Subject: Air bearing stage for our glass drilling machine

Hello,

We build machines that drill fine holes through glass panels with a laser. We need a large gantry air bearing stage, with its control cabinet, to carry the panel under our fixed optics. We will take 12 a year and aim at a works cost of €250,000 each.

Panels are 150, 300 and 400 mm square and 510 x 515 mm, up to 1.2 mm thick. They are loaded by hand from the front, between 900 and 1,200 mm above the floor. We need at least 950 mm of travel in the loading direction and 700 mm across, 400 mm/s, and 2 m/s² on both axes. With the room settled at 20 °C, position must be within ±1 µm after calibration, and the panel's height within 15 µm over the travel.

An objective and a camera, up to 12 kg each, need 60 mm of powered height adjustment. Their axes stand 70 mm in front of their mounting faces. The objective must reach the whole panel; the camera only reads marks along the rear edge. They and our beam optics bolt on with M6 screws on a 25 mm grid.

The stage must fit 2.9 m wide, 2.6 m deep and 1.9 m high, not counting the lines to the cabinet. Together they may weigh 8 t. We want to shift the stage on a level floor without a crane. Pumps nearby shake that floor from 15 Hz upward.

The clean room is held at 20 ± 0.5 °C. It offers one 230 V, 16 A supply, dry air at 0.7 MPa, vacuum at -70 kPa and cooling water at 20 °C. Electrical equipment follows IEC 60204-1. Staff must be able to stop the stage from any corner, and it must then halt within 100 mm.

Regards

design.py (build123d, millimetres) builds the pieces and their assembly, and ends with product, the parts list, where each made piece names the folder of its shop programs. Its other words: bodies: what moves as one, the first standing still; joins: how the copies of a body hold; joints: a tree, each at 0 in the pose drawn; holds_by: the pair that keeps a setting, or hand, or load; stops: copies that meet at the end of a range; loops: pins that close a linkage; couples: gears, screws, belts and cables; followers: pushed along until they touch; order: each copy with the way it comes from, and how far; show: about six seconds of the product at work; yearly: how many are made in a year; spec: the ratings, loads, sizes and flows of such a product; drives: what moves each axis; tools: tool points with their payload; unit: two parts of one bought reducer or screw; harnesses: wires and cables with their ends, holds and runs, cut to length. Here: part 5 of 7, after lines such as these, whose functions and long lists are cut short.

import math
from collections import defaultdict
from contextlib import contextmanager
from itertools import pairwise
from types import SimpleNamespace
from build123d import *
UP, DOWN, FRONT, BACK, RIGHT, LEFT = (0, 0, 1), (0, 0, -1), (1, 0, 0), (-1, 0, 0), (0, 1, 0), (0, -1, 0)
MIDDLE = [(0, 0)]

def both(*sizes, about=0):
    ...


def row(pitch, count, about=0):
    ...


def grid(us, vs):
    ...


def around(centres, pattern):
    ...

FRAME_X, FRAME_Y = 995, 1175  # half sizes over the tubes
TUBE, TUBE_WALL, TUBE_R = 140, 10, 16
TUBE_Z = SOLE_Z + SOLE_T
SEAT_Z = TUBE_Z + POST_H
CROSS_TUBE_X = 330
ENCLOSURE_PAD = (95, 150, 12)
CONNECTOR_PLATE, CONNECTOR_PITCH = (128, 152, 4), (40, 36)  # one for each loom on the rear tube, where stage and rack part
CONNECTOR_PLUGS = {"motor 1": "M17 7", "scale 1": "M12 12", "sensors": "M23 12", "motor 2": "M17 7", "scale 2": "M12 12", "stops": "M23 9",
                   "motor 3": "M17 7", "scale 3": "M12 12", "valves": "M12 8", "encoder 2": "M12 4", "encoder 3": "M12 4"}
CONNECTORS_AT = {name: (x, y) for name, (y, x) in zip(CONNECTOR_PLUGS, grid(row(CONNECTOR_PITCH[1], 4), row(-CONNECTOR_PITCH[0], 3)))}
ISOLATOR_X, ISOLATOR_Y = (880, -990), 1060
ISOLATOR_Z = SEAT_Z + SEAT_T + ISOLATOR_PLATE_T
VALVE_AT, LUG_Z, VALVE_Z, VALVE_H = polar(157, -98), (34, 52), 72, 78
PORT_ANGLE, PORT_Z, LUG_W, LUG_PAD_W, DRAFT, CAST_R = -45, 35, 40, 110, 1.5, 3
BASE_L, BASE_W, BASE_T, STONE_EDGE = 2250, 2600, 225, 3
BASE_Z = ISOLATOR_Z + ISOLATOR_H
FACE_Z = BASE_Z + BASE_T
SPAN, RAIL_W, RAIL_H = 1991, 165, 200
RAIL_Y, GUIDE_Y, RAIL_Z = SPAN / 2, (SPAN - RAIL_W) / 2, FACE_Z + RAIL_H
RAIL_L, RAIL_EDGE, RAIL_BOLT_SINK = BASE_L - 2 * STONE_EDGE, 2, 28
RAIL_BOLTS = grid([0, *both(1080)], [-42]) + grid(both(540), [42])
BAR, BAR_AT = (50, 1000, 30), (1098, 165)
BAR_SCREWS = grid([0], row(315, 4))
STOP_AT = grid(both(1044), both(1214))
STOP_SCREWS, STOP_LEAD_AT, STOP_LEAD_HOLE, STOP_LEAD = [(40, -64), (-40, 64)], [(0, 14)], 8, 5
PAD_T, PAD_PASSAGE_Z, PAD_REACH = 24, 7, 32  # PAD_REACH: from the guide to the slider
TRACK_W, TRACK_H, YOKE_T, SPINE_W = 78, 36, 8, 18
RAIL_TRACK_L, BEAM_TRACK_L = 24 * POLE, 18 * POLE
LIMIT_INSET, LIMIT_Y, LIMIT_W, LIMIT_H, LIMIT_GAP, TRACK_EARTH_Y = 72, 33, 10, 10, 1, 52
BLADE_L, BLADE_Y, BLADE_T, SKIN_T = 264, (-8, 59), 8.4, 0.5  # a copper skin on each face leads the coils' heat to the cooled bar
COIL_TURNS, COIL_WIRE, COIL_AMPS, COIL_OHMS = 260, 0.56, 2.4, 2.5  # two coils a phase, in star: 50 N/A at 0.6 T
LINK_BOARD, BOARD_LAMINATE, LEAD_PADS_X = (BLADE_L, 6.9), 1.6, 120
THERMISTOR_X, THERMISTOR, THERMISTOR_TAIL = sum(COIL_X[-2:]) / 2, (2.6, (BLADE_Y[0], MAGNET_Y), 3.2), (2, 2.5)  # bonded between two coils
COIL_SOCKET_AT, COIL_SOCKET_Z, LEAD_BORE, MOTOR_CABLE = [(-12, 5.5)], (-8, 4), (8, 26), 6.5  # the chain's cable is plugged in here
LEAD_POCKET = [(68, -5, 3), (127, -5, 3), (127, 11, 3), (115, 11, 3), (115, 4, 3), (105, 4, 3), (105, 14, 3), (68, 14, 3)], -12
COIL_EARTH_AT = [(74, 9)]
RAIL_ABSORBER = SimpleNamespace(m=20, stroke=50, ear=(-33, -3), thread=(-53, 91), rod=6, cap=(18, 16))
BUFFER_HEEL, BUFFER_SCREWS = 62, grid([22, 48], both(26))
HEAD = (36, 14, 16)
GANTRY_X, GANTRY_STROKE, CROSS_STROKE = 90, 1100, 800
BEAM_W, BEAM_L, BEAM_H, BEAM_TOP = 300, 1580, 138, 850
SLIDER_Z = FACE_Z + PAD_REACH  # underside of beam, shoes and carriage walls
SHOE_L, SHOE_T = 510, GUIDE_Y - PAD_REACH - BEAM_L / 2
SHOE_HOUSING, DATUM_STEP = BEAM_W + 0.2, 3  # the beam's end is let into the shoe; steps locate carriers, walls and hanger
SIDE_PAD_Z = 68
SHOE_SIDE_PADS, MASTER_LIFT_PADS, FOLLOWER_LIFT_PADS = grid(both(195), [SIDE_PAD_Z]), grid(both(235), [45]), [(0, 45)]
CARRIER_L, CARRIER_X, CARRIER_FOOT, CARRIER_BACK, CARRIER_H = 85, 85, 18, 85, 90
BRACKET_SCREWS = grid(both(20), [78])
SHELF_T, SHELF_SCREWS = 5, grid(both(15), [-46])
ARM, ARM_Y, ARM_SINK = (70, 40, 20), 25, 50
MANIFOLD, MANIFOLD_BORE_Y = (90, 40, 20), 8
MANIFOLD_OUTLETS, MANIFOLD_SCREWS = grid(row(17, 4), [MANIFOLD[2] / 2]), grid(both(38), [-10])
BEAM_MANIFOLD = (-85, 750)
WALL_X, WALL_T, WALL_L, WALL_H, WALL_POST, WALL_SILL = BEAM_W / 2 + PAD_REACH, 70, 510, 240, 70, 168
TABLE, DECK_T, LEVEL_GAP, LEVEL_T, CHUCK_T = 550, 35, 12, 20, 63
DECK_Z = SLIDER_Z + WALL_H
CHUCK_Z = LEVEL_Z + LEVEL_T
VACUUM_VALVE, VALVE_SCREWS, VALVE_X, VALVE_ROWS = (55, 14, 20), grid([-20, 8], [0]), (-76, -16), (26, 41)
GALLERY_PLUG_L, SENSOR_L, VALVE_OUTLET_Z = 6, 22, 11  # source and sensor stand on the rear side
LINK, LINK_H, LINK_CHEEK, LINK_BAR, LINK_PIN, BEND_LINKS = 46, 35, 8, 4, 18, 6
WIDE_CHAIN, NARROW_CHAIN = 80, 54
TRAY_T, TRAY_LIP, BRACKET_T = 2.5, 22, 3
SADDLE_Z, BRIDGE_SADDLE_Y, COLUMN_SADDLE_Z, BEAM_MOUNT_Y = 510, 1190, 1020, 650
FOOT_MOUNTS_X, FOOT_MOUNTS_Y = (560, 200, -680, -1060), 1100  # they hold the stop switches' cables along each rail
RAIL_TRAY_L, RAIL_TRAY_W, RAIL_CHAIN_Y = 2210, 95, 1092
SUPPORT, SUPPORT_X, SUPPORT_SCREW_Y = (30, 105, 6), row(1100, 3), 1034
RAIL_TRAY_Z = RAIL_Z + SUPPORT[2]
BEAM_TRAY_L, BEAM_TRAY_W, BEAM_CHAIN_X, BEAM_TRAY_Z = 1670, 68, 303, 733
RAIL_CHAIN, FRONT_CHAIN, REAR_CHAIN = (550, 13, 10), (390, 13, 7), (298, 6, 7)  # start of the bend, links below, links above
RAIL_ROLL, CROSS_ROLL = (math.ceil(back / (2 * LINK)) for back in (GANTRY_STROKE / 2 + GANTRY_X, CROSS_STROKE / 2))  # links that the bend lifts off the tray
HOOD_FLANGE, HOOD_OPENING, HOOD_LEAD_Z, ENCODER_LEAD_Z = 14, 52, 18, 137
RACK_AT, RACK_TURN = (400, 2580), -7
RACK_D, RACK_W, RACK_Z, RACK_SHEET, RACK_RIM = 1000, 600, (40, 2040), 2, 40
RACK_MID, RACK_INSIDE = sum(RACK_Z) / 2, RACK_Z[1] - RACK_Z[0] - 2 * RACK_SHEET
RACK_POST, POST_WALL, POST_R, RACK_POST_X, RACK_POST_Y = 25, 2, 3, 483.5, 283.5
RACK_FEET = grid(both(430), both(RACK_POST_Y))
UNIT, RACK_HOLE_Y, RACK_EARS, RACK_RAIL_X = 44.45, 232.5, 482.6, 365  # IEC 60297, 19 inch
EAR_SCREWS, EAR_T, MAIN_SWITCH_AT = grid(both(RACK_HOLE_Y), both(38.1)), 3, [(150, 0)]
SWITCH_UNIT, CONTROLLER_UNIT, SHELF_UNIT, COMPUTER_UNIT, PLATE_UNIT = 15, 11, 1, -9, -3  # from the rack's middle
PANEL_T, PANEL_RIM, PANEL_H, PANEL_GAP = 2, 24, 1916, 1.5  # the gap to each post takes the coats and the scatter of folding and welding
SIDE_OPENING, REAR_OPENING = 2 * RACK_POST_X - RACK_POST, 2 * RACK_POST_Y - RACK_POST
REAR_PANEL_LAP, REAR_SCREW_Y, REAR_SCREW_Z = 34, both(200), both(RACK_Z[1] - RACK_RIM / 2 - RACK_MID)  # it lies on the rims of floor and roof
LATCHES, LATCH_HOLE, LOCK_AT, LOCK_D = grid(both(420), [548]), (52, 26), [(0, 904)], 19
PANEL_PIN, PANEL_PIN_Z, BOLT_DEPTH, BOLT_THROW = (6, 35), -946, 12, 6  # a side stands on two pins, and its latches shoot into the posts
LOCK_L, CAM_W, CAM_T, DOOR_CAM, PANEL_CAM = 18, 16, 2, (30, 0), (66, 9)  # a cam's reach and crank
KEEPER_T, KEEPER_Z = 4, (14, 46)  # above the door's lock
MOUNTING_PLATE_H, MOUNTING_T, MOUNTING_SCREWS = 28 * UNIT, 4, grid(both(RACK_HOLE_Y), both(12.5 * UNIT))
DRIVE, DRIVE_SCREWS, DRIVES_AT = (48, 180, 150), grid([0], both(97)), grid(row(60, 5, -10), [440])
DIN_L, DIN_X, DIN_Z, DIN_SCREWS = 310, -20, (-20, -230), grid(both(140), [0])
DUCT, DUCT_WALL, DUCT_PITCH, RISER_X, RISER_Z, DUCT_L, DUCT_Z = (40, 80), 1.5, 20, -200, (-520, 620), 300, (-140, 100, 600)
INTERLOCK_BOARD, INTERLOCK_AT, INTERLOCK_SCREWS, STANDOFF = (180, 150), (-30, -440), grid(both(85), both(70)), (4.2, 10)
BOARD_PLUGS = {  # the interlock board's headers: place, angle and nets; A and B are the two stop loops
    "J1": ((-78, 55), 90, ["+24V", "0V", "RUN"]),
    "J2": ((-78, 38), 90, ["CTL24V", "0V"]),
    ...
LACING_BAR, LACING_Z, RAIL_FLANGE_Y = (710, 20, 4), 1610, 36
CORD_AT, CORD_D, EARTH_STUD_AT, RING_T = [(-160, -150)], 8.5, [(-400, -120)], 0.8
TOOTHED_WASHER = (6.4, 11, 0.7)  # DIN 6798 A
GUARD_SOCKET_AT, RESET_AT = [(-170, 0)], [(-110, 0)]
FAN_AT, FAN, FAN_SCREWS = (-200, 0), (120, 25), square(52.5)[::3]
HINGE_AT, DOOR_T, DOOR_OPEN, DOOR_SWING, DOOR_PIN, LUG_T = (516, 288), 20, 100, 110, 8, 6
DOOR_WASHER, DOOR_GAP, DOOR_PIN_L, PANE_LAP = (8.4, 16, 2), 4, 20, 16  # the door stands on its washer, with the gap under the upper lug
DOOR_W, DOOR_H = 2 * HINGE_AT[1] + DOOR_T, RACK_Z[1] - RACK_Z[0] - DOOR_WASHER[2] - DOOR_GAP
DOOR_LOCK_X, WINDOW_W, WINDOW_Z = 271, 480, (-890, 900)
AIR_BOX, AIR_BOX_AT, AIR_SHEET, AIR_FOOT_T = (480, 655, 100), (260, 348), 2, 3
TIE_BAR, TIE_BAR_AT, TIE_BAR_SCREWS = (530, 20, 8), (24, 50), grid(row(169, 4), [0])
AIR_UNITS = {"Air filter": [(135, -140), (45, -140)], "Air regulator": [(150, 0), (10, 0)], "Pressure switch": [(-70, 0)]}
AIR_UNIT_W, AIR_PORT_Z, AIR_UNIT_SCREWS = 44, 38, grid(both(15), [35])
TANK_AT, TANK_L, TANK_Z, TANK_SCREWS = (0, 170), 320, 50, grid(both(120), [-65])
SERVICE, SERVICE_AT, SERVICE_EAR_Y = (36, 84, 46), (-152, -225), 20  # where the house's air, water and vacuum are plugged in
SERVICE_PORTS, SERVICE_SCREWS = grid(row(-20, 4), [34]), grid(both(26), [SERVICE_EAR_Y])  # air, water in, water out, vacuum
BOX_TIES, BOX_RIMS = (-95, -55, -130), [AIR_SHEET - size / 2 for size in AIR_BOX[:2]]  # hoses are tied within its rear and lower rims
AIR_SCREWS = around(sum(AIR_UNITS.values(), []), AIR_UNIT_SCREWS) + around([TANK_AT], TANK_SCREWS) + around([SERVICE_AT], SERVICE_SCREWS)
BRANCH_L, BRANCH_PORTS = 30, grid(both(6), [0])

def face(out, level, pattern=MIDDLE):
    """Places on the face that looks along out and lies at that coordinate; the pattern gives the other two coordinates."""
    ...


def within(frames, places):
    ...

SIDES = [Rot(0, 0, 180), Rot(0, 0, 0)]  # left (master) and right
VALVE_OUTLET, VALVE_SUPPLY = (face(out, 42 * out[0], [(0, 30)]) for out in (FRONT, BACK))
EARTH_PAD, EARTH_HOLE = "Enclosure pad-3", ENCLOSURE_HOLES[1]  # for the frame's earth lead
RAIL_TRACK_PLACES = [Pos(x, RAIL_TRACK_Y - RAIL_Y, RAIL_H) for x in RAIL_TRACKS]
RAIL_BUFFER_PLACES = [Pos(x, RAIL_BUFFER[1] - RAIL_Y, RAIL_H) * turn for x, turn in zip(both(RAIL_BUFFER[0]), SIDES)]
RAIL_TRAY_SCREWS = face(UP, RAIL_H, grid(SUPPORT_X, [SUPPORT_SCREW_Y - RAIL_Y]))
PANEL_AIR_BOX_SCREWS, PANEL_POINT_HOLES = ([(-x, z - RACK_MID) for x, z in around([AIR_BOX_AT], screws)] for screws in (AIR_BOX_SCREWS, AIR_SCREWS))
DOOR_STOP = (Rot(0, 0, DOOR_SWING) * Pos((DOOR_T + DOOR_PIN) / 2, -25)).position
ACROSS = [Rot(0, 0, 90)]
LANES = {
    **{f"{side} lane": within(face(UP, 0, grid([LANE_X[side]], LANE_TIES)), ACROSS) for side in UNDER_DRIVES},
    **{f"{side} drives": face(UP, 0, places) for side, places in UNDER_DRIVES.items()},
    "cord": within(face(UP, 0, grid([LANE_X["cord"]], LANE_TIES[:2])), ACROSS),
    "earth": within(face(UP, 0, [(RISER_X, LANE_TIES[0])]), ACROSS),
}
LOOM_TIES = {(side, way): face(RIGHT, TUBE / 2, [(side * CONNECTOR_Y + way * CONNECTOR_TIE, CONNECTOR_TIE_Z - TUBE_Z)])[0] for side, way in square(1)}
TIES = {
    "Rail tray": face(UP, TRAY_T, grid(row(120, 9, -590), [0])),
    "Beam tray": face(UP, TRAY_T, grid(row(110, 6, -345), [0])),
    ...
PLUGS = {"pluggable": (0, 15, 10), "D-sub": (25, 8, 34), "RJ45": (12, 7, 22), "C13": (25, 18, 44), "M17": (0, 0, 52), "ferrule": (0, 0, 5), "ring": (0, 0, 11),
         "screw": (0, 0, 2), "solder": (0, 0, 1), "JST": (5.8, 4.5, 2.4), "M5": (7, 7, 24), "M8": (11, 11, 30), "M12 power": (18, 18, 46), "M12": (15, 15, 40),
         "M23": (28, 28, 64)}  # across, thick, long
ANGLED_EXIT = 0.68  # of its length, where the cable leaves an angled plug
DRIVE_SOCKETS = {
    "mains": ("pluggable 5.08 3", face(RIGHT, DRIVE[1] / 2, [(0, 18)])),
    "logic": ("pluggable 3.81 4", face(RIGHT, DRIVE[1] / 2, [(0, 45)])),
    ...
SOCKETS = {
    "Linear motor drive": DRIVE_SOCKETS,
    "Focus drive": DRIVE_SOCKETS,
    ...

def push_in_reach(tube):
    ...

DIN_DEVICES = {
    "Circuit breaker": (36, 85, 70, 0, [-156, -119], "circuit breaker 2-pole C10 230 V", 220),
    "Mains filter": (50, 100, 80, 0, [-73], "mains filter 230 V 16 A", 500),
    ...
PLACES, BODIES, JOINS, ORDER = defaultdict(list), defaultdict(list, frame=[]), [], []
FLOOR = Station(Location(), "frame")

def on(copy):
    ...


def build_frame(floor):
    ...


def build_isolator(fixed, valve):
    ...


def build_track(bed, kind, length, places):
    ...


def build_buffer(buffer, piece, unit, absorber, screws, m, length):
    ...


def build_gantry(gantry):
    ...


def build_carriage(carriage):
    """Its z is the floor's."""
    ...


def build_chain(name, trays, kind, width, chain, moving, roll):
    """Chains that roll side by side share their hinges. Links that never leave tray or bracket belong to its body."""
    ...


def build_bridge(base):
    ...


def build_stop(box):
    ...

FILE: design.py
def build_stage(floor):
    build_frame(floor)
    base = floor.at(body="base")
    plates = [build_isolator(floor.at(Pos(x, y, ISOLATOR_Z) * SIDES[y < 0]), valve=x > 0 or y > 0) for x, y in grid(ISOLATOR_X, both(ISOLATOR_Y))]
    for valve, port in (("Levelling valve-2", VALVE_SUPPLY), ("Levelling valve-3", VALVE_SUPPLY), ("Levelling valve-3", VALVE_OUTLET)):
        on(valve).put("Hose branch", port, join=(valve, "press"))
    on(EARTH_PAD).put("Toothed washer", face(UP, ENCLOSURE_PAD[2] + RING_T, [EARTH_HOLE]))
    on(EARTH_PAD).screws(face(UP, ENCLOSURE_PAD[2] + RING_T + TOOTHED_WASHER[2], [EARTH_HOLE]), 6, 12)
    stone = base.at(Pos(0, 0, BASE_Z))
    stone.inserts(stone.one("Base", travel=300))
    JOINS.extend(["Base-1", plate, "rests"] for plate in plates)
    rails = [base.at(turn * Pos(0, RAIL_Y, FACE_Z)) for turn in SIDES]
    for rail in rails:
        rail.inserts(rail.one("Rail", travel=200))
        rail.stone_bolts(face(UP, RAIL_H - RAIL_BOLT_SINK, RAIL_BOLTS), 12, 200)
    gantry = floor.at(Pos(GANTRY_X, 0), "gantry")
    build_gantry(gantry.at(Pos(0, 0, SLIDER_Z)))
    trays = [base.at(Pos(0, y, RAIL_TRAY_Z)) for y in both(RAIL_CHAIN_Y)]
    for k, (rail, tray) in enumerate(zip(rails, trays), 1):
        scale = face(LEFT, -RAIL_W / 2, [(0, BEAM_TOP + SHELF_T + HEAD[2] / 2 - FACE_Z)])
        rail.put("Gantry scale", scale, FRONT, 2100, join=(f"Rail-{k}", "glue"))
        build_track(rail, "Rail", RAIL_TRACK_L, RAIL_TRACK_PLACES)
        for place in RAIL_BUFFER_PLACES:
            build_buffer(rail.at(place), "Buffer block", "Absorber", RAIL_ABSORBER, BUFFER_SCREWS, 6, 45)
        with tray.group("rail tray"):
            rail.put("Tray support", RAIL_TRAY_SCREWS, DOWN, join=(tray.one("Rail tray"), "weld"))
        earthed = RAIL_TRAY_SCREWS[k - 2]  # the rear one
        rail.screws([Pos(0, 0, SUPPORT[2] + RING_T * (place is earthed)) * place for place in RAIL_TRAY_SCREWS], 6, 16)
    beam_trays = [gantry.at(turn * Pos(BEAM_CHAIN_X, 0, BEAM_TRAY_Z) * Rot(0, 0, 90)) for turn in SIDES]
    for tray in beam_trays:
        tray.one("Beam tray", way=LEFT, travel=150)
        tray.screws(face(UP, TRAY_T, grid(both(BEAM_L / 2 + ARM_Y), [0])), 5, 12)
    build_carriage(gantry.at(body="carriage"))
    for piece, side in (("Left chain bracket", -1), ("Right chain bracket", 1)):
        bracket = gantry.at(Pos(CARRIER_X, side * BEAM_L / 2, BEAM_TOP))
        bracket.one(piece, travel=200)
        bracket.screws(face((0, -side, 0), side * (CARRIER_BACK - BRACKET_T), BRACKET_SCREWS), 6, 12)
    build_chain("rail chain", trays, "Wide", WIDE_CHAIN, RAIL_CHAIN, "gantry", RAIL_ROLL)
    for name, tray, chain in zip(("rear chain", "front chain"), beam_trays, (REAR_CHAIN, FRONT_CHAIN)):
        build_chain(name, [tray], "Narrow", NARROW_CHAIN, chain, "carriage", CROSS_ROLL)
    for y in both(FOOT_MOUNTS_Y):
        base.put("Tie mount", face(UP, FACE_Z, grid(FOOT_MOUNTS_X, [y])), join=("Base-1", "glue"))
    base.put("Cable saddle", face(BACK, -BASE_L / 2, grid(both(RAIL_CHAIN_Y), [SADDLE_Z])), join=("Base-1", "glue"))
    build_bridge(base)
    bar = base.at(Pos(*BAR_AT, FACE_Z))
    bar.one("Slotted bar")
    bar.screws(face(UP, BAR[2], BAR_SCREWS), 8, 40)
    for x, y in STOP_AT:
        build_stop(base.at(Pos(x, y, FACE_Z) * SIDES[x > 0]))


def build_lock(lock, sheet):
    lock.one("Panel lock", way=DOWN)
    lock.one("Lock nut", Pos(0, 0, sheet))


def build_rear_panel(panel):
    panel.one("Rack rear panel", way=DOWN, travel=100)
    panel.put("Sheet screw", face(DOWN, 0, grid(REAR_SCREW_Y, REAR_SCREW_Z)), travel=12)


def build_side_panel(panel, piece, posts):
    """It is set on its pins, leaning outward, and swung in until the latches catch."""
    for post, side in zip(posts, (-1, 1)):
        panel.put("Panel pin", face((-side, 0, 0), side * (SIDE_OPENING / 2 + RACK_POST), [(PANEL_PIN_Z, BOLT_DEPTH)]), join=(post, "press"))
    with panel.group("rack panel", {"at": (0, PANEL_PIN_Z, BOLT_DEPTH), "axis": BACK, "angle": 5, "path": [(0, 12, -1), (0, 0, -100)]}):
        sheet = panel.one(piece)
        for place, turn, post in zip(LATCHES, SIDES, posts):
            JOINS.append([panel.one("Panel latch", Pos(*place) * turn, DOWN, join=(sheet, "snap")), post, "snap"])
        build_lock(panel.at(Pos(*LOCK_AT[0])), PANEL_T)
    panel.at(Pos(*LOCK_AT[0], LOCK_L)).one("Panel cam", way={"at": (0, 0, 0), "axis": DOWN, "angle": 90, "path": [(0, 0, 30)]})


def build_mounting_plate(plate):
    plate.put("Cage nut", face(UP, RACK_SHEET, MOUNTING_SCREWS))
    with plate.group("mounting plate", DOWN, 400):
        sheet, rail_places = plate.one("Mounting plate"), grid([DIN_X], DIN_Z)
        board = plate.at(Pos(*INTERLOCK_AT, STANDOFF[1] - MOUNTING_T))
        board.put("Standoff", face(UP, -STANDOFF[1], INTERLOCK_SCREWS), DOWN, join=(sheet, "press"))
        board.one("Interlock board")
        board.screws(face(UP, BOARD_LAMINATE, INTERLOCK_SCREWS), 3, 8)
        plate.put("Linear motor drive", face(UP, 0, DRIVES_AT[:3]))
        plate.put("Focus drive", face(UP, 0, DRIVES_AT[3:]))
        plate.screws(face(UP, 3, around(DRIVES_AT, DRIVE_SCREWS)), 4, 8)
        rails = plate.put("DIN rail", face(UP, 0, rail_places))
        plate.screws(face(UP, 1, around(rail_places, DIN_SCREWS)), 4, 6)
        for name, (_, _, _, rail, places, _, _) in DIN_DEVICES.items():
            plate.put(name, face(UP, 0, grid(places, [DIN_Z[rail]])), join=(rails[rail], "snap"))
        plate.one("Riser duct", Pos(RISER_X, 0) * ACROSS[0], join=(sheet, "glue"))
        plate.put("Cross duct", face(UP, 0, grid([RISER_X + DUCT[0] / 2], DUCT_Z)), join=(sheet, "glue"))
    plate.screws(face(DOWN, -MOUNTING_T, MOUNTING_SCREWS), 6, 12)


def build_electrics(rack):
    floor = RACK_Z[0] + RACK_SHEET
    rack.one("Entry edging", Pos(0, 0, RACK_Z[0]), "opened")
    rack.put("Cord gland", face(UP, floor, CORD_AT))
    rack.put("Gland nut", face(DOWN, RACK_Z[0], CORD_AT), travel=20)
    rack.put("Earth stud", face(UP, RACK_Z[0], EARTH_STUD_AT), DOWN, 20, join=("Rack floor-1", "press"))
    rack.put("Nut M6", face(UP, floor + RING_T, EARTH_STUD_AT))
    build_mounting_plate(rack.at(face(FRONT, -RACK_RAIL_X, [(0, RACK_MID + PLATE_UNIT * UNIT)])[0]))
    fittings = {"Interface panel": [("Guard socket", "Gland nut", GUARD_SOCKET_AT), ("Reset button", "Switch nut", RESET_AT)]}
    for piece, unit in (("Rack computer", COMPUTER_UNIT), ("Interface panel", SHELF_UNIT), ("Motion controller", CONTROLLER_UNIT), ("Switch panel", SWITCH_UNIT)):
        bay = rack.at(face(FRONT, RACK_RAIL_X, [(0, RACK_MID + unit * UNIT)])[0])
        bay.put("Cage nut", face(DOWN, -RACK_SHEET, EAR_SCREWS))
        bay.one(piece, travel=600)
        bay.screws(face(UP, EAR_T, EAR_SCREWS), 6, 12)
        for fitting, nut, place in fittings.get(piece, []):
            bay.put(fitting, face(UP, EAR_T, place), travel=250)
            bay.put(nut, face(DOWN, 0, place))
    on("Switch panel-1").put("Main switch", face(UP, 0, MAIN_SWITCH_AT), DOWN)
    on("Switch panel-1").put("Main switch handle", face(UP, EAR_T, MAIN_SWITCH_AT))
    fan = rack.at(face(DOWN, RACK_Z[1] - RACK_SHEET, [FAN_AT])[0])
    fan.one("Roof fan", way=[(0, 0, 80), (0, 400, 0)])
    fan.put("Sheet screw", face(DOWN, -RACK_SHEET, FAN_SCREWS))


def build_air_box(box):
    with box.group("air box"):
        box.one("Air box")
        bar = box.at(face(BACK, AIR_BOX[0] / 2 - AIR_SHEET, [TIE_BAR_AT])[0])
        bar.one("Hose tie bar")
        bar.screws(face(DOWN, -AIR_SHEET, TIE_BAR_SCREWS), 5, 10)
        for piece, places in {**AIR_UNITS, "Air reservoir": [TANK_AT], "Service connector": [SERVICE_AT]}.items():
            box.put(piece, face(UP, AIR_SHEET, places), travel=120)
        box.put("Sheet screw", face(UP, AIR_SHEET + AIR_FOOT_T, AIR_SCREWS), travel=12)
        for unit in ("Air regulator-1", "Pressure switch-1"):
            on(unit).put("Hose branch", face(BACK, -AIR_UNIT_W / 2, [(0, AIR_PORT_Z)]), [(-16, 0, 0), (0, 0, 100)], join=(unit, "press"))


def build_rack(rack):
    hinge = rack.at(Pos(*HINGE_AT))
    with rack.group("rack frame"):
        floor = rack.one("Rack floor", Pos(0, 0, RACK_Z[0]))
        corners = [Pos(sx * RACK_POST_X, sy * RACK_POST_Y, RACK_MID) * Rot(0, 0, 90 * k) for k, (sx, sy) in enumerate(((1, 1), (-1, 1), (-1, -1), (1, -1)))]
        rails = [Pos(RACK_RAIL_X, side * RACK_HOLE_Y, RACK_MID) * Rot(90 - 90 * side, 0, 0) for side in (-1, 1)]
        uprights = rack.put("Rack post", corners) + rack.put("Rack rail", within(SIDES, rails), UP)
        bar = rack.put("Lacing bar", face(RIGHT, RACK_SHEET - RACK_HOLE_Y - RAIL_FLANGE_Y, [(0, LACING_Z)]))[0]
        JOINS.extend([bar, uprights[k], "weld"] for k in (5, 6))
        roof = rack.one("Rack roof", face(DOWN, RACK_Z[1])[0], UP)
        JOINS.extend([upright, end, "weld"] for upright in uprights for end in (floor, roof))
        lugs = [hinge.one("Hinge lug", Pos(0, 0, RACK_Z[0] - LUG_T), DOWN, join=(floor, "weld")), hinge.one("Hinge lug", Pos(0, 0, RACK_Z[1]), join=(roof, "weld"))]
        rack.put("Door keeper", face(LEFT, RACK_POST / 2 - RACK_POST_Y + KEEPER_T, [(0, RACK_MID)]), FRONT, join=(uprights[3], "weld"))
        rack.put("Rack foot", face(UP, 0, RACK_FEET), DOWN)
        rack.put("Nut M10", face(UP, RACK_Z[0] + RACK_SHEET, RACK_FEET))
    build_electrics(rack)
    left, right = [rack.at(turn * face(LEFT, RACK_W / 2, [(0, RACK_MID)])[0]) for turn in SIDES]
    build_rear_panel(rack.at(face(FRONT, -RACK_D / 2 - PANEL_T, [(0, RACK_MID)])[0]))
    build_side_panel(left, "Rack left panel", (uprights[3], uprights[2]))
    build_air_box(rack.at(face(LEFT, -RACK_W / 2, [AIR_BOX_AT])[0]))
    left.put("Sheet screw", face(UP, PANEL_T, PANEL_AIR_BOX_SCREWS), travel=12)
    build_side_panel(right, "Rack right panel", (uprights[1], uprights[0]))
    rack.put("Door catch", face(FRONT, RACK_POST_X + RACK_POST / 2, [(-RACK_POST_Y, RACK_MID + 100)]), join=(uprights[3], "glue"))
    hinge.one("Door washer", Pos(0, 0, RACK_Z[0]), FRONT)
    door = hinge.at(Rot(0, 0, DOOR_OPEN + 180) * face(FRONT, -DOOR_T / 2, [(HINGE_AT[1], RACK_Z[0] + DOOR_WASHER[2] + DOOR_H / 2)])[0], "door")
    with door.group("door", FRONT, 100):
        frame = door.one("Door frame")
        build_lock(door.at(Pos(DOOR_LOCK_X, 0)), RACK_SHEET)
        door.one("Door pane", Pos(0, 0, RACK_SHEET), join=(frame, "glue"))
        door.one("Door cam", Pos(DOOR_LOCK_X, 0, LOCK_L) * ACROSS[0])
    for lug, out, z, pins in zip(lugs, (UP, DOWN), (RACK_Z[0] - LUG_T, RACK_Z[1] + LUG_T), (MIDDLE + [(DOOR_STOP.X, DOOR_STOP.Y)], MIDDLE)):
        hinge.put("Door pin", face(out, z, pins), [(0, 0, -(DOOR_PIN_L + 1) * out[2]), (80, 0, 0)], join=(lug, "press"))


RACK = FLOOR.at(Pos(*RACK_AT) * Rot(0, 0, RACK_TURN))
build_stage(FLOOR)
build_rack(RACK)



HARNESSES = []
COLOURS = ["brown", "blue", "black", "white", "grey", "pink", "violet", "orange", "red", "grey-pink", "red-blue", "white-grey", "white-pink", "white-blue"]
# Kinds of line: name, diameter, and the radius on which it is laid
HOSE, LOOM_HOSE = ("black PU hose 6x4", 6, 28), ("white PU hose 6x4", 6, 28)
WATER_HOSE, PAD_HOSE = ("black PU water hose 6x4", 6, 28), ("white PU hose 4x2.5", 4, 18)
MOTOR_LINE, SCALE_LINE = ("6x0.5 screened chain cable", MOTOR_CABLE, 42), ("8x0.08 screened chain cable", 4.5, 30)
ENCODER_LINE, STOP_LINE, PATCH_LINE = ("4x0.25 screened flex cable", 4.5, 30), ("4x0.34 flex cable", STOP_LEAD, 22), ("Cat6", 4, 24)
SENSOR_LINE, VALVE_LINE = ("3x0.14 chain cable", 3, 15), ("8x0.14 chain cable", 4.9, 20)
FOCUS_SCALE_LINE, SENSORS_LINE, STOPS_LINE = ("10x0.08 screened flex cable", 5, 32), ("12x0.14 flex cable", 5.8, 25), ("8x0.34 flex cable", 6.8, 28)
SIGNAL_LINE, SUPPLY_LINE, FAN_LINE = ("14x0.14 flex cable", 6.1, 26), ("2x0.5 flex cable", 5, 22), ("2x0.25 flex cable", 4.2, 20)
CORD_LINE, COMPUTER_LINE, LASER_LINE = ("3x2.5 cable", CORD_D, 30), ("3x1 cable", 6.3, 30), ("4x0.14 flex cable", 3.4, 15)
WIRE_D = {0.14: 1, 0.25: 1.5, 0.5: 1.7, 1: 2.6, 1.5: 3, 2.5: 3.7, 4: 4.2}  # by mm2
SCALE_PINS = {"5V": 4, "GND": 2, "A+": 1, "A-": 9, "B+": 3, "B-": 11, "R+": 14, "R-": 7}  # 1 Vpp on D-sub 15
FOCUS_SCALE_PINS = {**SCALE_PINS, "upper limit": 8, "lower limit": 6}  # they stop the drive 0.5 past each end of the range
ENCODER_PINS = {"5V": 4, "GND": 5, "D+": 2, "D-": 7}
MAINS = ["brown", "blue", "green-yellow"]
HEADER_PLUG_H, INLET_PITCH, TERMINAL_PITCH, LOGIC_PITCH, TERMINAL_Z, SERVO_AMPS, TIE_GAP = 20, 6.2, 5.2, 3.5, 22, 2.8, 0.3


def led(corners, radius):
    """Points along a line whose corners are rounded as far as their legs allow, and its length."""
    legs = [b - a for a, b in pairwise(corners)]
    halves = [math.radians(u.get_angle(v)) / 2 for u, v in pairwise(legs)]
    wanted = [0, *(radius * math.tan(half) for half in halves), 0]
    shares = [leg.length / max(leg.length, a + b) for leg, (a, b) in zip(legs, pairwise(wanted))]
    points, length = [], sum(leg.length for leg in legs)
    for corner, (u, v), half, share in zip(corners[1:], pairwise(leg.normalized() for leg in legs), halves, pairwise(shares)):
        r = radius * min(share)
        reach = r * math.tan(half)
        middle = corner + (v - u) * (r * math.tan(half / 2) / math.cos(half) / 2)
        points += [corner - u * reach, middle, corner + v * reach]
        length -= 2 * (reach - r * half)
    return [p for before, p in pairwise(corners[:1] + points) if min((p - before).length, (p - corners[-1]).length) > 3], length


def plain(vector, digits=2):
    return [round(v, digits) for v in vector]


class Harness:
    """A tree of runs between ends and holds. Bundle sizes and cut lengths follow from the lines that it carries.

    A run is led round corners, which are given in the coordinates of the station where the fitter works."""

    def __init__(self, name, station=FLOOR, after=None):
        self.station, self.places, self.ways, self.lines = station, {}, [], []
        self.passed, self.rests = set(), set()  # places that runs leave on both sides, and those at which they lie on a face
        self.words = {"name": name, **({"after": after} if after else {}), "ends": {}, "holds": {}, "runs": [], "wires": [], "cables": []}
        HARNESSES.append(self)

    def end(self, name, copy, by, place, angled=False, **words):
        """The place is on the copy: its z is the way out, its x the row of pins. The cable leaves an angled plug along its y."""
        place = on(copy).place * place
        across, _, length = next((size for kind, size in PLUGS.items() if by.startswith(kind)), (0, 0, 0))
        self.places[name] = place * (face(RIGHT, across / 2, [(0, ANGLED_EXIT * length)])[0] if angled else Pos(0, 0, length))
        if angled:
            words["exit"] = plain(self.places[name].z_axis.direction, 4)
        self.words["ends"][name] = {"on": copy, "by": by, "at": plain(place.position), "out": plain(place.z_axis.direction, 4),
                                    "row": plain(place.x_axis.direction, 4), **words}
        return name

    def fitting(self, copy, port=0, **words):
        return self.end(f"{copy} port {port + 1}", copy, "fitting", MOUTHS[copy.rpartition("-")[0]][port], **words)

    def lead(self, copy, **words):
        return self.end(copy, copy, "lead", LEADS[copy.rpartition("-")[0]][0], **words)

    def plug(self, copy, socket, **words):
        by, (place,) = SOCKETS[copy.rpartition("-")[0]][socket]
        return self.end(f"{copy} {socket}", copy, by, place, fitted_in_place=by not in ("C13", "RJ45"), keyed="marker sleeve", **words)

    def header(self, ref):
        self.places[ref] = on("Interlock board-1").place * Pos(*BOARD_PLUGS[ref][0], BOARD_LAMINATE + HEADER_PLUG_H)
        self.words["ends"][ref] = {"board": "Interlock board-1", "ref": ref, "fitted_in_place": True, "keyed": "coding pin"}
        return ref

    def pads(self, board, ref, x, **words):
        name = f"{board} {ref}"
        self.places[name], self.words["ends"][name] = on(board).place * Pos(x, 0, BOARD_LAMINATE + PLUGS["solder"][-1]), {"board": board, "ref": ref, **words}
        return name

    def strip(self, name, copy, point, along):
        """Where a cable's jacket ends."""
        self.places[name] = self.lying(point, along)
        self.words["ends"][name] = {"on": copy, "by": "strip", "at": self.station.point(*point), "along": self.station.way(along)}
        self.passed.add(name)
        return name

    def open_end(self, name, point, out):
        self.places[name] = self.station.place * Plane(point, z_dir=out).location
        self.words["ends"][name] = {"by": "open", "at": self.station.point(*point), "out": self.station.way(out)}
        return name

    def hold(self, place, **words):
        name = f"h{len(self.words['holds']) + 1}"
        self.places[name], self.words["holds"][name] = place, words
        self.passed.add(name)
        return name

    def ties(self, copy, which=slice(None), shift=0, **words):
        """which is a lane of the mounting plate, or a slice of the piece's ties."""
        places = LANES[which] if isinstance(which, str) else TIES[copy.rpartition("-")[0]][which]
        return [self.tie(copy, place * Pos(0, shift), **words) for place in places]

    def tie(self, copy, place, **words):
        name = self.hold(on(copy).place * place, tie=copy, **words)
        self.rests.add(name)
        return name

    def bridges(self, copy, out, along, *points, **words):
        """Ties on the face of the copy that looks along out; its piece gets a bridge for each."""
        places = within([on(copy).place.inverse() * self.station.place], [Plane(point, along, out).location for point in points])
        TIES.setdefault(copy.rpartition("-")[0], []).extend(places)
        return self.ties(copy, slice(-len(places), None), **words)

    def track_lug(self, copy, side):
        """The earth ring at one end of an upper yoke."""
        length = RAIL_TRACK_L if copy.startswith("Rail") else BEAM_TRACK_L
        return self.end(f"{copy} earth", copy, "ring M4", Plane((side * (length / 2 - LIMIT_INSET), TRACK_EARTH_Y, YOKE_T), UP, (side, 0, 0)).location)

    def gland(self, copy, z):
        return self.hold(on(copy).place * Plane((0, 0, z), UP, FRONT).location, by=copy)

    def lying(self, point, along):
        return self.station.place * Plane(point, z_dir=along).location * Rot(0, -90, 0)

    def fork(self, point, along):
        return self.hold(self.lying(point, along))

    def run(self, *via, **words):
        """Ends and holds in turn, with the corners between them; a single number is a corner so far in front of the end or gland beside it."""
        for i, j in pairwise(k for k, item in enumerate(via) if isinstance(item, str)):
            corners = [Vector(self.station.point(*item)) if isinstance(item, tuple) else self.before(via[j if k == j - 1 else i], item)
                       for k, item in enumerate(via[i + 1:j], i + 1)]
            self.ways.append((via[i], via[j], corners, words))

    def before(self, name, distance):
        return (self.places[name] * (Pos(distance, 0) if name in self.passed else Pos(0, 0, distance))).position

    def chain(self, kind, number, chain):
        """Ties on the fixed and the moving end of a chain, and the run through it."""
        fixed, moving = (self.ties(f"{kind} chain anchor-{2 * number - 1 + k}", slice(k, k + 1))[0] for k in (0, 1))
        self.places[moving] *= Rot(0, 0, 180)
        self.run(fixed, moving, chain=True, length=(sum(chain[1:]) + BEND_LINKS - 2) * LINK)
        return fixed, moving

    def cable(self, kind, a, b, cores=(), **words):
        self.lines.append((a, b, *kind[1:]))
        cores = {"cores": [[net, str(here), str(there), *rest] for net, here, there, *rest in cores]} if cores else {}
        self.words["cables"].append({"kind": kind[0], "d": kind[1], "from": a, "to": b, **cores, **words})

    def wire(self, net, a, here, b, there, size, colour, amps):
        self.lines.append((a, b, WIRE_D[size], 5 * WIRE_D[size]))
        self.words["wires"].append([net, f"{a}.{here}", f"{b}.{there}", f"{size} mm2 {colour}", amps])

    def wires(self, nets, a, b, size, colours, amps):
        """Pin to pin."""
        for pin, (net, colour) in enumerate(zip(nets, colours), 1):
            self.wire(net, a, pin, b, pin, size, colour, amps * (net != "PE"))

    def single(self, kind, *via, **words):
        self.run(*via)
        self.cable(kind, via[0], via[-1], **words)

    def from_board(self, kind, ref, pins, end, amps, start=None):
        """It starts at the header, or at a plug that carries that on pin for pin."""
        nets = BOARD_PLUGS[ref][2]
        self.cable(kind, start or ref, end, [(nets[pin - 1], pin, k, colour, amps) for k, (pin, colour) in enumerate(zip(pins, COLOURS), 1)])

    def between(self, a, b, came=None):
        """The numbers of the runs that lead from a to b."""
        if a == b:
            return []
        for k, (here, there, *_) in enumerate(self.ways):
            if k != came and a in (here, there) and (rest := self.between(there if a == here else here, b, k)) is not None:
                return [k, *rest]

    def leaving(self, name, toward, radius):
        """Where a run starts, and a first corner if what comes next lies off its way out."""
        place = self.places[name]
        start, way = place.position, place.z_axis.direction
        if name in self.passed:
            way = place.x_axis.direction * math.copysign(1, place.x_axis.direction.dot(toward - start))
        angle = way.get_angle(toward - start)
        return [start] if angle < 1 else [start, start + way * min(radius * (0.3 + angle / 100), (toward - start).length * (0.3 + angle / 200))]

    def laid(self):
        carried = defaultdict(list)
        for a, b, *line in self.lines:
            for k in self.between(a, b):
                carried[k].append(line)
        across = {k: (1.2 if lines[1:] else 1) * math.hypot(*(d for d, _ in lines)) for k, lines in carried.items()}
        for name, words in self.words["holds"].items():
            if name in self.rests:
                self.places[name] *= Pos(0, 0, max(across[k] for k, way in enumerate(self.ways) if name in way[:2]) / 2 + TIE_GAP)
            words.update(at=plain(self.places[name].position), along=plain(self.places[name].x_axis.direction, 4))
        for k, (a, b, corners, words) in enumerate(self.ways):
            radius = max(r + (across[k] - d) / 2 for d, r in carried[k])
            ahead = [self.places[a].position, *corners, self.places[b].position]
            points, length = led(self.leaving(a, ahead[1], radius) + corners + self.leaving(b, ahead[-2], radius)[::-1], radius)
            via = [words.pop("length")] if "chain" in words else [math.ceil(2 * length) / 2, *(plain(point, 1) for point in points)]
            cover = {"cover": "ties"} if len(carried[k]) > 2 and length > 150 and not words.keys() & {"chain", "in"} else {}
            self.words["runs"].append({"via": [a, *via, b], **cover, **words})
        return self.words


def mouth(tube, elbow=False):
    reach = push_in_reach(tube)
    return face(RIGHT, reach, [(0, reach - 4)]) if elbow else face(UP, reach)


def through(length, places):
    """Ports on both ends of a unit: those toward +x, then those toward -x."""
    return face(FRONT, length / 2, places) + face(BACK, -length / 2, places)


MOUTHS = {
    "Fitting M5": mouth(4), "Elbow M5": mouth(4, True), "Fitting G18": mouth(6), "Water fitting": mouth(6), "Elbow G18": mouth(6, True),
    "Vacuum elbow": mouth(6, True), "Hose branch": face(UP, BRANCH_L, BRANCH_PORTS), "Levelling valve": VALVE_SUPPLY + VALVE_OUTLET,
    "Vacuum valve": face(FRONT, VACUUM_VALVE[0] / 2, [(0, VALVE_OUTLET_Z)]), "Air reservoir": through(TANK_L, [(0, TANK_Z)]),
    "Service connector": through(SERVICE[0], SERVICE_PORTS), **dict.fromkeys(AIR_UNITS, through(AIR_UNIT_W, [(0, AIR_PORT_Z)])),
}
LEADS = {
    "Focus readhead": SOCKETS["Readhead"]["signal"][1], "Motor socket": face(DOWN, COIL_SOCKET_Z[0]),
    "Focus motor case": face(BACK, -24, [(0, ENCODER_LEAD_Z)]), "Pressure switch": face(LEFT, -15, [(0, 70)]),
    "Roof fan": face(RIGHT, FAN[0] / 2, [(0, FAN[1] / 2)]), "Thermistor": face(LEFT, BLADE_Y[0] - THERMISTOR_TAIL[1]),
}
SLIDERS, PLATE, BOX = FLOOR.at(Pos(GANTRY_X, 0)), on("Mounting plate-1"), on("Air box-1")
DRIVES = [f"{piece}-{k}" for piece in ("Linear motor drive", "Focus drive") for k in range(1, len(PLACES[piece]) + 1)]
RACK_OPEN, NO_BRIDGE, NO_DECK = "Roof fan-1", "Cable saddle-1", "@cross motor 1"  # the last steps before the rack's panels, the columns and the carriage


class Hose(Harness):
    """One hose from fitting to fitting; a fitting is a copy, or a copy and its port."""

    def lay(self, kind, start, *via):
        a, b = (self.fitting(*([end] if isinstance(end, str) else end)) for end in (start, via[-1]))
        self.single(kind, a, *via[:-1], b)


class Loom(Harness):
    """The stage's loom of one side. It meets the rack's in plug pairs on that side's connector plate; s is -1 on the left."""

    def __init__(self, side, s):
        super().__init__(f"{side} loom")
        self.rack, self.s, self.plate = Harness(f"{side} rack loom"), s, f"Connector plate-{1 + (s > 0)}"
        self.fan, self.rack_fan = self.tie("End tube-1", LOOM_TIES[s, s]), self.rack.tie("End tube-1", LOOM_TIES[s, -s])

    def pair(self, name):
        """The stage's half is nutted into the plate, and the rack's is screwed onto it."""
        for harness, other, fan, way in ((self, self.rack, self.fan, self.s), (self.rack, self, self.rack_fan, -self.s)):
            place = face((0, 0, way), way * CONNECTOR_PLATE[2] / 2, [CONNECTORS_AT[name]])[0]
            harness.run(fan, harness.end(name, self.plate, CONNECTOR_PLUGS[name], place, mates=f"{other.words['name']}.{name}", keyed="marker sleeve"))
        return name


def pipe_shoes():
    """Each hose runs along the shoe's top to one of its ends, and down to its pad."""
    top, low, side_z = BEAM_TOP + 9, FACE_Z + PAD_PASSAGE_Z, SLIDER_Z + SIDE_PAD_Z
    lift_y, side_y = BEAM_L / 2 + FOLLOWER_LIFT_PADS[0][1], GUIDE_Y - PAD_PASSAGE_Z
    for turn, shoe, hoses in zip(SIDES, ("Master shoe-1", "Preload shoe-1"), (((8, 2), (9, 4), (10, 3), (11, 1)), ((12, 7), (13, 6), (14, 5)))):
        for (outlet, pad), (x, _) in zip(hoses, MANIFOLD_OUTLETS):
            hose = Hose(f"Pad {pad}", SLIDERS.at(turn), "@manifold 2")
            end, lift = 1 if pad in (2, 4, 7) else -1, pad in (1, 2, 5)
            lane, y, (*xs, last) = (806, 856, (0, 110, 200)) if lift else (816, 868, (25, 120, 215))
            ties = hose.bridges(shoe, UP, FRONT, *[(at, lane, BEAM_TOP) for at in xs if end > 0], (end * last, y, BEAM_TOP))
            down = [(end * 295, y, top), (end * 295, side_y, side_z)]
            if lift:
                under = [(end * 258, y, 742), (end * 322, y, 730), (end * 322, lift_y, low)]
                if pad == 5:
                    under = [(end * 264, y, low + 2), *hose.bridges(shoe, DOWN, FRONT, (end * 180, lift_y, SLIDER_Z))]
                down = [(end * 268, y, top), *hose.bridges(shoe, (end, 0, 0), UP, (end * SHOE_L / 2, y, side_z)), *under]
            hose.lay(PAD_HOSE, f"Fitting M5-{outlet}", (BEAM_MANIFOLD[0] - x, lane, top + 1), *ties[:-1], (end * 145, lane, top - 4), ties[-1], *down,
                     f"Fitting M5-{pad}")


def pipe_carriage():
    front, low, side_z = WALL_X + WALL_T, FACE_Z + PAD_PASSAGE_Z, SLIDER_Z + SIDE_PAD_Z
    pad_x, lift_x, outlet_x, sill = BEAM_W / 2 + PAD_PASSAGE_Z, WALL_X + WALL_T / 2, front + MANIFOLD[2] / 2, SLIDER_Z + WALL_SILL + MANIFOLD[2] / 2
    ys = {k: on(f"Fitting M5-{k}").point(0, 0, 0)[1] for k in range(22, 29)}
    hoses = {k: Hose(f"Pad {k}", SLIDERS, "@manifold 4") for k in range(15, 22)}

    def under_front(hose, s):
        return [*hose.bridges("Front wall-1", FRONT, UP, (front, s * 150, SLIDER_Z + 8)), (front + 2.3, s * 150, low + 6), (lift_x, s * 150, low + 1)]

    ways = {
        15: (22, (outlet_x, ys[22], side_z), *hoses[15].bridges("Front wall-1", FRONT, RIGHT, (front, -230, side_z)),
             (front + 3, -272, side_z), (pad_x, -272, side_z)),
        19: (23, *under_front(hoses[19], -1)),
        20: (24, (outlet_x, ys[24], 775), *hoses[20].bridges("Front wall-1", FRONT, RIGHT, (front, -60, 775), (front, 80, 775)), (front + 2, 150, 775),
             *under_front(hoses[20], 1)),
        16: (25, (outlet_x, ys[25], 790), *hoses[16].bridges("Front wall-1", FRONT, RIGHT, *[(front, y, 790) for y in row(140, 3, 90)]),
             (front + 3, 272, 790), (pad_x, 272, side_z)),
        18: (26, (-163, ys[26], sill), (-163, -150, sill), *hoses[18].bridges("Rear wall-1", FRONT, RIGHT, (-WALL_X, -205, 865)),
             (-178, -242, 865), (-pad_x, -242, side_z)),
        21: (27, (-163, ys[27], sill), (-163, ys[27], 850), *hoses[21].bridges("Rear wall-1", FRONT, UP, (-WALL_X, -92, 722)), (-180, -92, low + 8),
             (-lift_x, -92, low + 3)),
        17: (28, (-163, ys[28], sill), (-163, -35, sill), *hoses[17].bridges("Rear wall-1", FRONT, RIGHT, *[(-WALL_X, y, 868) for y in (15, 120, 205)]),
             (-178, 242, 868), (-pad_x, 242, side_z)),
    }
    for pad, (outlet, *via) in ways.items():
        hoses[pad].lay(PAD_HOSE, f"Fitting M5-{outlet}", *via, f"Fitting M5-{pad}")

def pipe_zones():
    """Two zones open beside their valves; the hoses of the other two pass under the deck and through the front wall."""
    side, under = -TABLE / 2 - VALVE_OUTLET_Z, DECK_Z - 14
    for valve, elbow in ((1, 4), (3, 3)):
        Hose(f"Zone {valve}").lay(PAD_HOSE, f"Vacuum valve-{valve}", f"Elbow M5-{elbow}")
    for valve, elbow, x, y, ties, rise in ((2, 1, -124, -162, (-70, 40, 160), (286, -90, 985)), (4, 2, 34, -174, (95, 170), (298, -50, 1058))):
        hose = Hose(f"Zone {valve}", SLIDERS)
        hose.lay(PAD_HOSE, f"Vacuum valve-{valve}", (x, side, CHUCK_Z + VALVE_ROWS[1]), (x, side - 22, CHUCK_Z + 15),
                 *hose.bridges("Carriage deck-1", LEFT, UP, (x, -TABLE / 2, DECK_Z + 12)), (x, side + 8, under - 6), (x, y, under + 6),
                 *hose.bridges("Carriage deck-1", DOWN, FRONT, *[(at, y, DECK_Z - DATUM_STEP) for at in ties], after="@deck 1"),
                 (292, y, under), rise, f"Elbow M5-{elbow}")


def pipe_air_box():
    """Inlet, two filters, reservoir, the isolators' regulator, the pads' regulator, pressure switch."""
    z, tank, rear, low = AIR_SHEET + AIR_PORT_Z, AIR_SHEET + TANK_Z, *BOX_RIMS
    inlet, clean, supply = (Hose(name, BOX) for name in ("Air inlet", "Clean air", "Stored air"))
    inlet.lay(HOSE, ("Service connector-1", 0), (-15, SERVICE_AT[1] + SERVICE_PORTS[0][0], z), (-15, low + 4, z),
              *inlet.bridges("Air box-1", RIGHT, FRONT, (40, low, z), (160, low, z)), (226, low + 4, z), *inlet.ties("Hose tie bar-1", slice(1)),
              (226, -140, z + 5), "Air filter-1")
    Hose("Between filters").lay(HOSE, ("Air filter-1", 1), "Air filter-2")
    clean.lay(HOSE, ("Air filter-2", 1), (rear + 4, -140, z), *clean.bridges("Air box-1", FRONT, RIGHT, (rear, -60, tank), (rear, 80, tank)),
              (rear + 4, TANK_AT[1], tank), ("Air reservoir-1", 1))
    supply.lay(HOSE, "Air reservoir-1", (226, TANK_AT[1], tank), *supply.ties("Hose tie bar-1", slice(1, 2)), (226, 0, z + 5), "Air regulator-1")
    Hose("Between regulators").lay(HOSE, "Hose branch-4", "Air regulator-2")
    Hose("Pad pressure").lay(HOSE, ("Air regulator-2", 1), "Pressure switch-1")


def pipe_isolators():
    """The supply passes from valve to valve; the rear valve feeds both rear isolators."""
    z, port, flank = SEAT_Z - 10, ISOLATOR_Z + VALVE_Z + VALVE_OUTLET[0].position.Z, FRAME_Y - TUBE
    drop = port - ISOLATOR_Z - PORT_Z - push_in_reach(6)  # from a valve's outlet to an isolator's elbow
    Hose("Isolator supply").lay(HOSE, ("Hose branch-4", 1), 30, (685, 2080, 354), (800, 2000, 4), (1030, 1420, 4), (1030, 1300, 250), 56, "Hose branch-1")
    hose = Hose("Rear valve supply")
    hose.lay(HOSE, ("Hose branch-1", 1), 38, (1012, 1200, z), *hose.bridges("Corner post-1", RIGHT, FRONT, (850, FRAME_Y, z - 10)), (790, 1195, z),
             (630, 1195, z), *hose.bridges("Side tube-2", RIGHT, FRONT, *[(-x, FRAME_Y, z) for x in row(360, 4)]), (-700, 1222, 300), "Hose branch-2")
    hose = Hose("Left valve supply")
    hose.lay(HOSE, ("Hose branch-2", 1), (-800, 1190, port), (-700, 1000, 290), (-600, 1000, z), (-403, 1000, z),
             *hose.bridges("Cross tube-1", BACK, RIGHT, *[(-CROSS_TUBE_X - TUBE / 2, -y, z) for y in row(400, 5)]), (-410, -960, 282), (-230, -1020, 282),
             *hose.bridges("Side tube-1", RIGHT, FRONT, *[(x, -flank, z) for x in both(110)]), (230, -1025, 280), (600, -1025, 280),
             *hose.bridges("Side tube-1", UP, RIGHT, (600, -1100, TUBE_Z + TUBE)), (600, -1160, 275), (720, -1215, port), "Levelling valve-1")
    for k in (1, 2):
        Hose(f"Isolator {k}").lay(HOSE, (f"Levelling valve-{k}", 1), drop, f"Elbow G18-{k}")
    Hose("Isolator 4").lay(HOSE, ("Hose branch-3", 1), 42, drop, "Elbow G18-4")
    hose = Hose("Isolator 3")
    hose.lay(HOSE, "Hose branch-3", 78, (-1118, 960, 340), (-1010, 800, 300),
             *hose.bridges("End tube-1", BACK, RIGHT, *[(-FRAME_X, -y, z) for y in row(325, 5)]), (-1005, -760, 295), (-850, -900, 330), (-850, -1110, port),
             drop, "Elbow G18-3")


def motor_cores(drive):
    """Net, size, colour and current of three phases, earth, and the pair for a servo's brake or a coil unit's thermistor."""
    amps, pair, pair_amps = (SERVO_AMPS, "brake", 0.3) if "Focus" in DRIVES[drive] else (COIL_AMPS, "thermistor", 0.01)
    return [*((f"M{drive + 1} {phase}", 0.5, colour, amps) for phase, colour in zip("UVW", ("brown", "black", "grey"))), ("PE", 0.5, MAINS[2], 0),
            *((f"M{drive + 1} {pair}{pole}", 0.25, colour, pair_amps) for pole, colour in zip("+-", ("white", "violet")))]


def wire_axis(loom, drive, tie, motor, head, encoder=None):
    """The motor and scale cables of one drive, from the tie under it to the connector plate, and on from there."""
    rack, (x, y), name = loom.rack, DRIVES_AT[drive], f"M{drive + 1}"
    rack.station, lane = PLATE, (PLATE.place.inverse() * rack.places[tie]).position
    scale = (FOCUS_SCALE_LINE, FOCUS_SCALE_PINS) if encoder else (SCALE_LINE, SCALE_PINS)
    for socket, end, kind, pins in (("motor", motor, MOTOR_LINE, None), ("scale", head, *scale), ("encoder", encoder, ENCODER_LINE, ENCODER_PINS)):
        if end:
            plug, z = rack.plug(DRIVES[drive], socket), DRIVE_SOCKETS[socket][1][0].position.Z
            rack.run(tie, (x, max(lane.Y + 20 * bool(pins), y - 230), z if pins else 20), plug)
            if pins:
                cores = [(f"{name} {socket} {net}", pin, k, *((f"{colour} 0.25 mm2", 0.1) if k < 3 else (colour, 0.01)))
                         for k, ((net, pin), colour) in enumerate(zip(pins.items(), COLOURS), 1)]
            else:
                cores = [(net, k, k, colour, amps) for k, (net, _, colour, amps) in enumerate(motor_cores(drive), 1)]
            pair = loom.pair(f"{socket} {drive - loom.s}")
            rack.cable(kind, plug, pair, cores)
            loom.cable(kind, pair, end, [(net, k, k, *rest) for net, _, k, *rest in cores])


def coil_lead(loom, k, drive, **words):
    """The socket's leads go to the link board's pads, the thermistor and the bar's earth screw; the loom ends in an angled plug on it."""
    bar, socket = f"Coil bar-{k}", f"Motor socket-{k}"
    leads = Harness(f"Coil leads {k}", on(bar), socket)
    tail, phases, sensor = leads.lead(socket), leads.pads(f"Coil link board-{k}", "J1", LEAD_PADS_X), leads.lead(f"Thermistor-{k}")
    earth = leads.end(f"Coil {k} earth", bar, "ring M3", face(LEFT, LEAD_POCKET[1], COIL_EARTH_AT)[0] * Plane((0, 0, 0), UP, FRONT).location)
    fork = leads.fork((104, -18.5, 0), FRONT)
    leads.run(tail, (130, -12.5, 5.5), (LEAD_PADS_X, -21, 1), phases)
    leads.run(tail, (124, -13, 6), (113, -18.5, 0), fork)
    leads.run(fork, sensor)
    leads.run(fork, earth)
    ends = [*((phases, pin, f">{net}") for pin, net in enumerate("UVW", 1)), (earth, 1, ""), (sensor, 1, ">T1"), (sensor, 2, ">T2")]
    for core, ((net, size, colour, amps), (end, pin, becomes)) in enumerate(zip(motor_cores(drive), ends), 1):
        leads.wire(net + becomes, tail, core, end, pin, size, f"PTFE {colour}", amps)
    return loom.end(f"Coil {k}", socket, "M12 power 6", Pos(0, 0, COIL_SOCKET_Z[1]) * ACROSS[0], angled=True, **words)
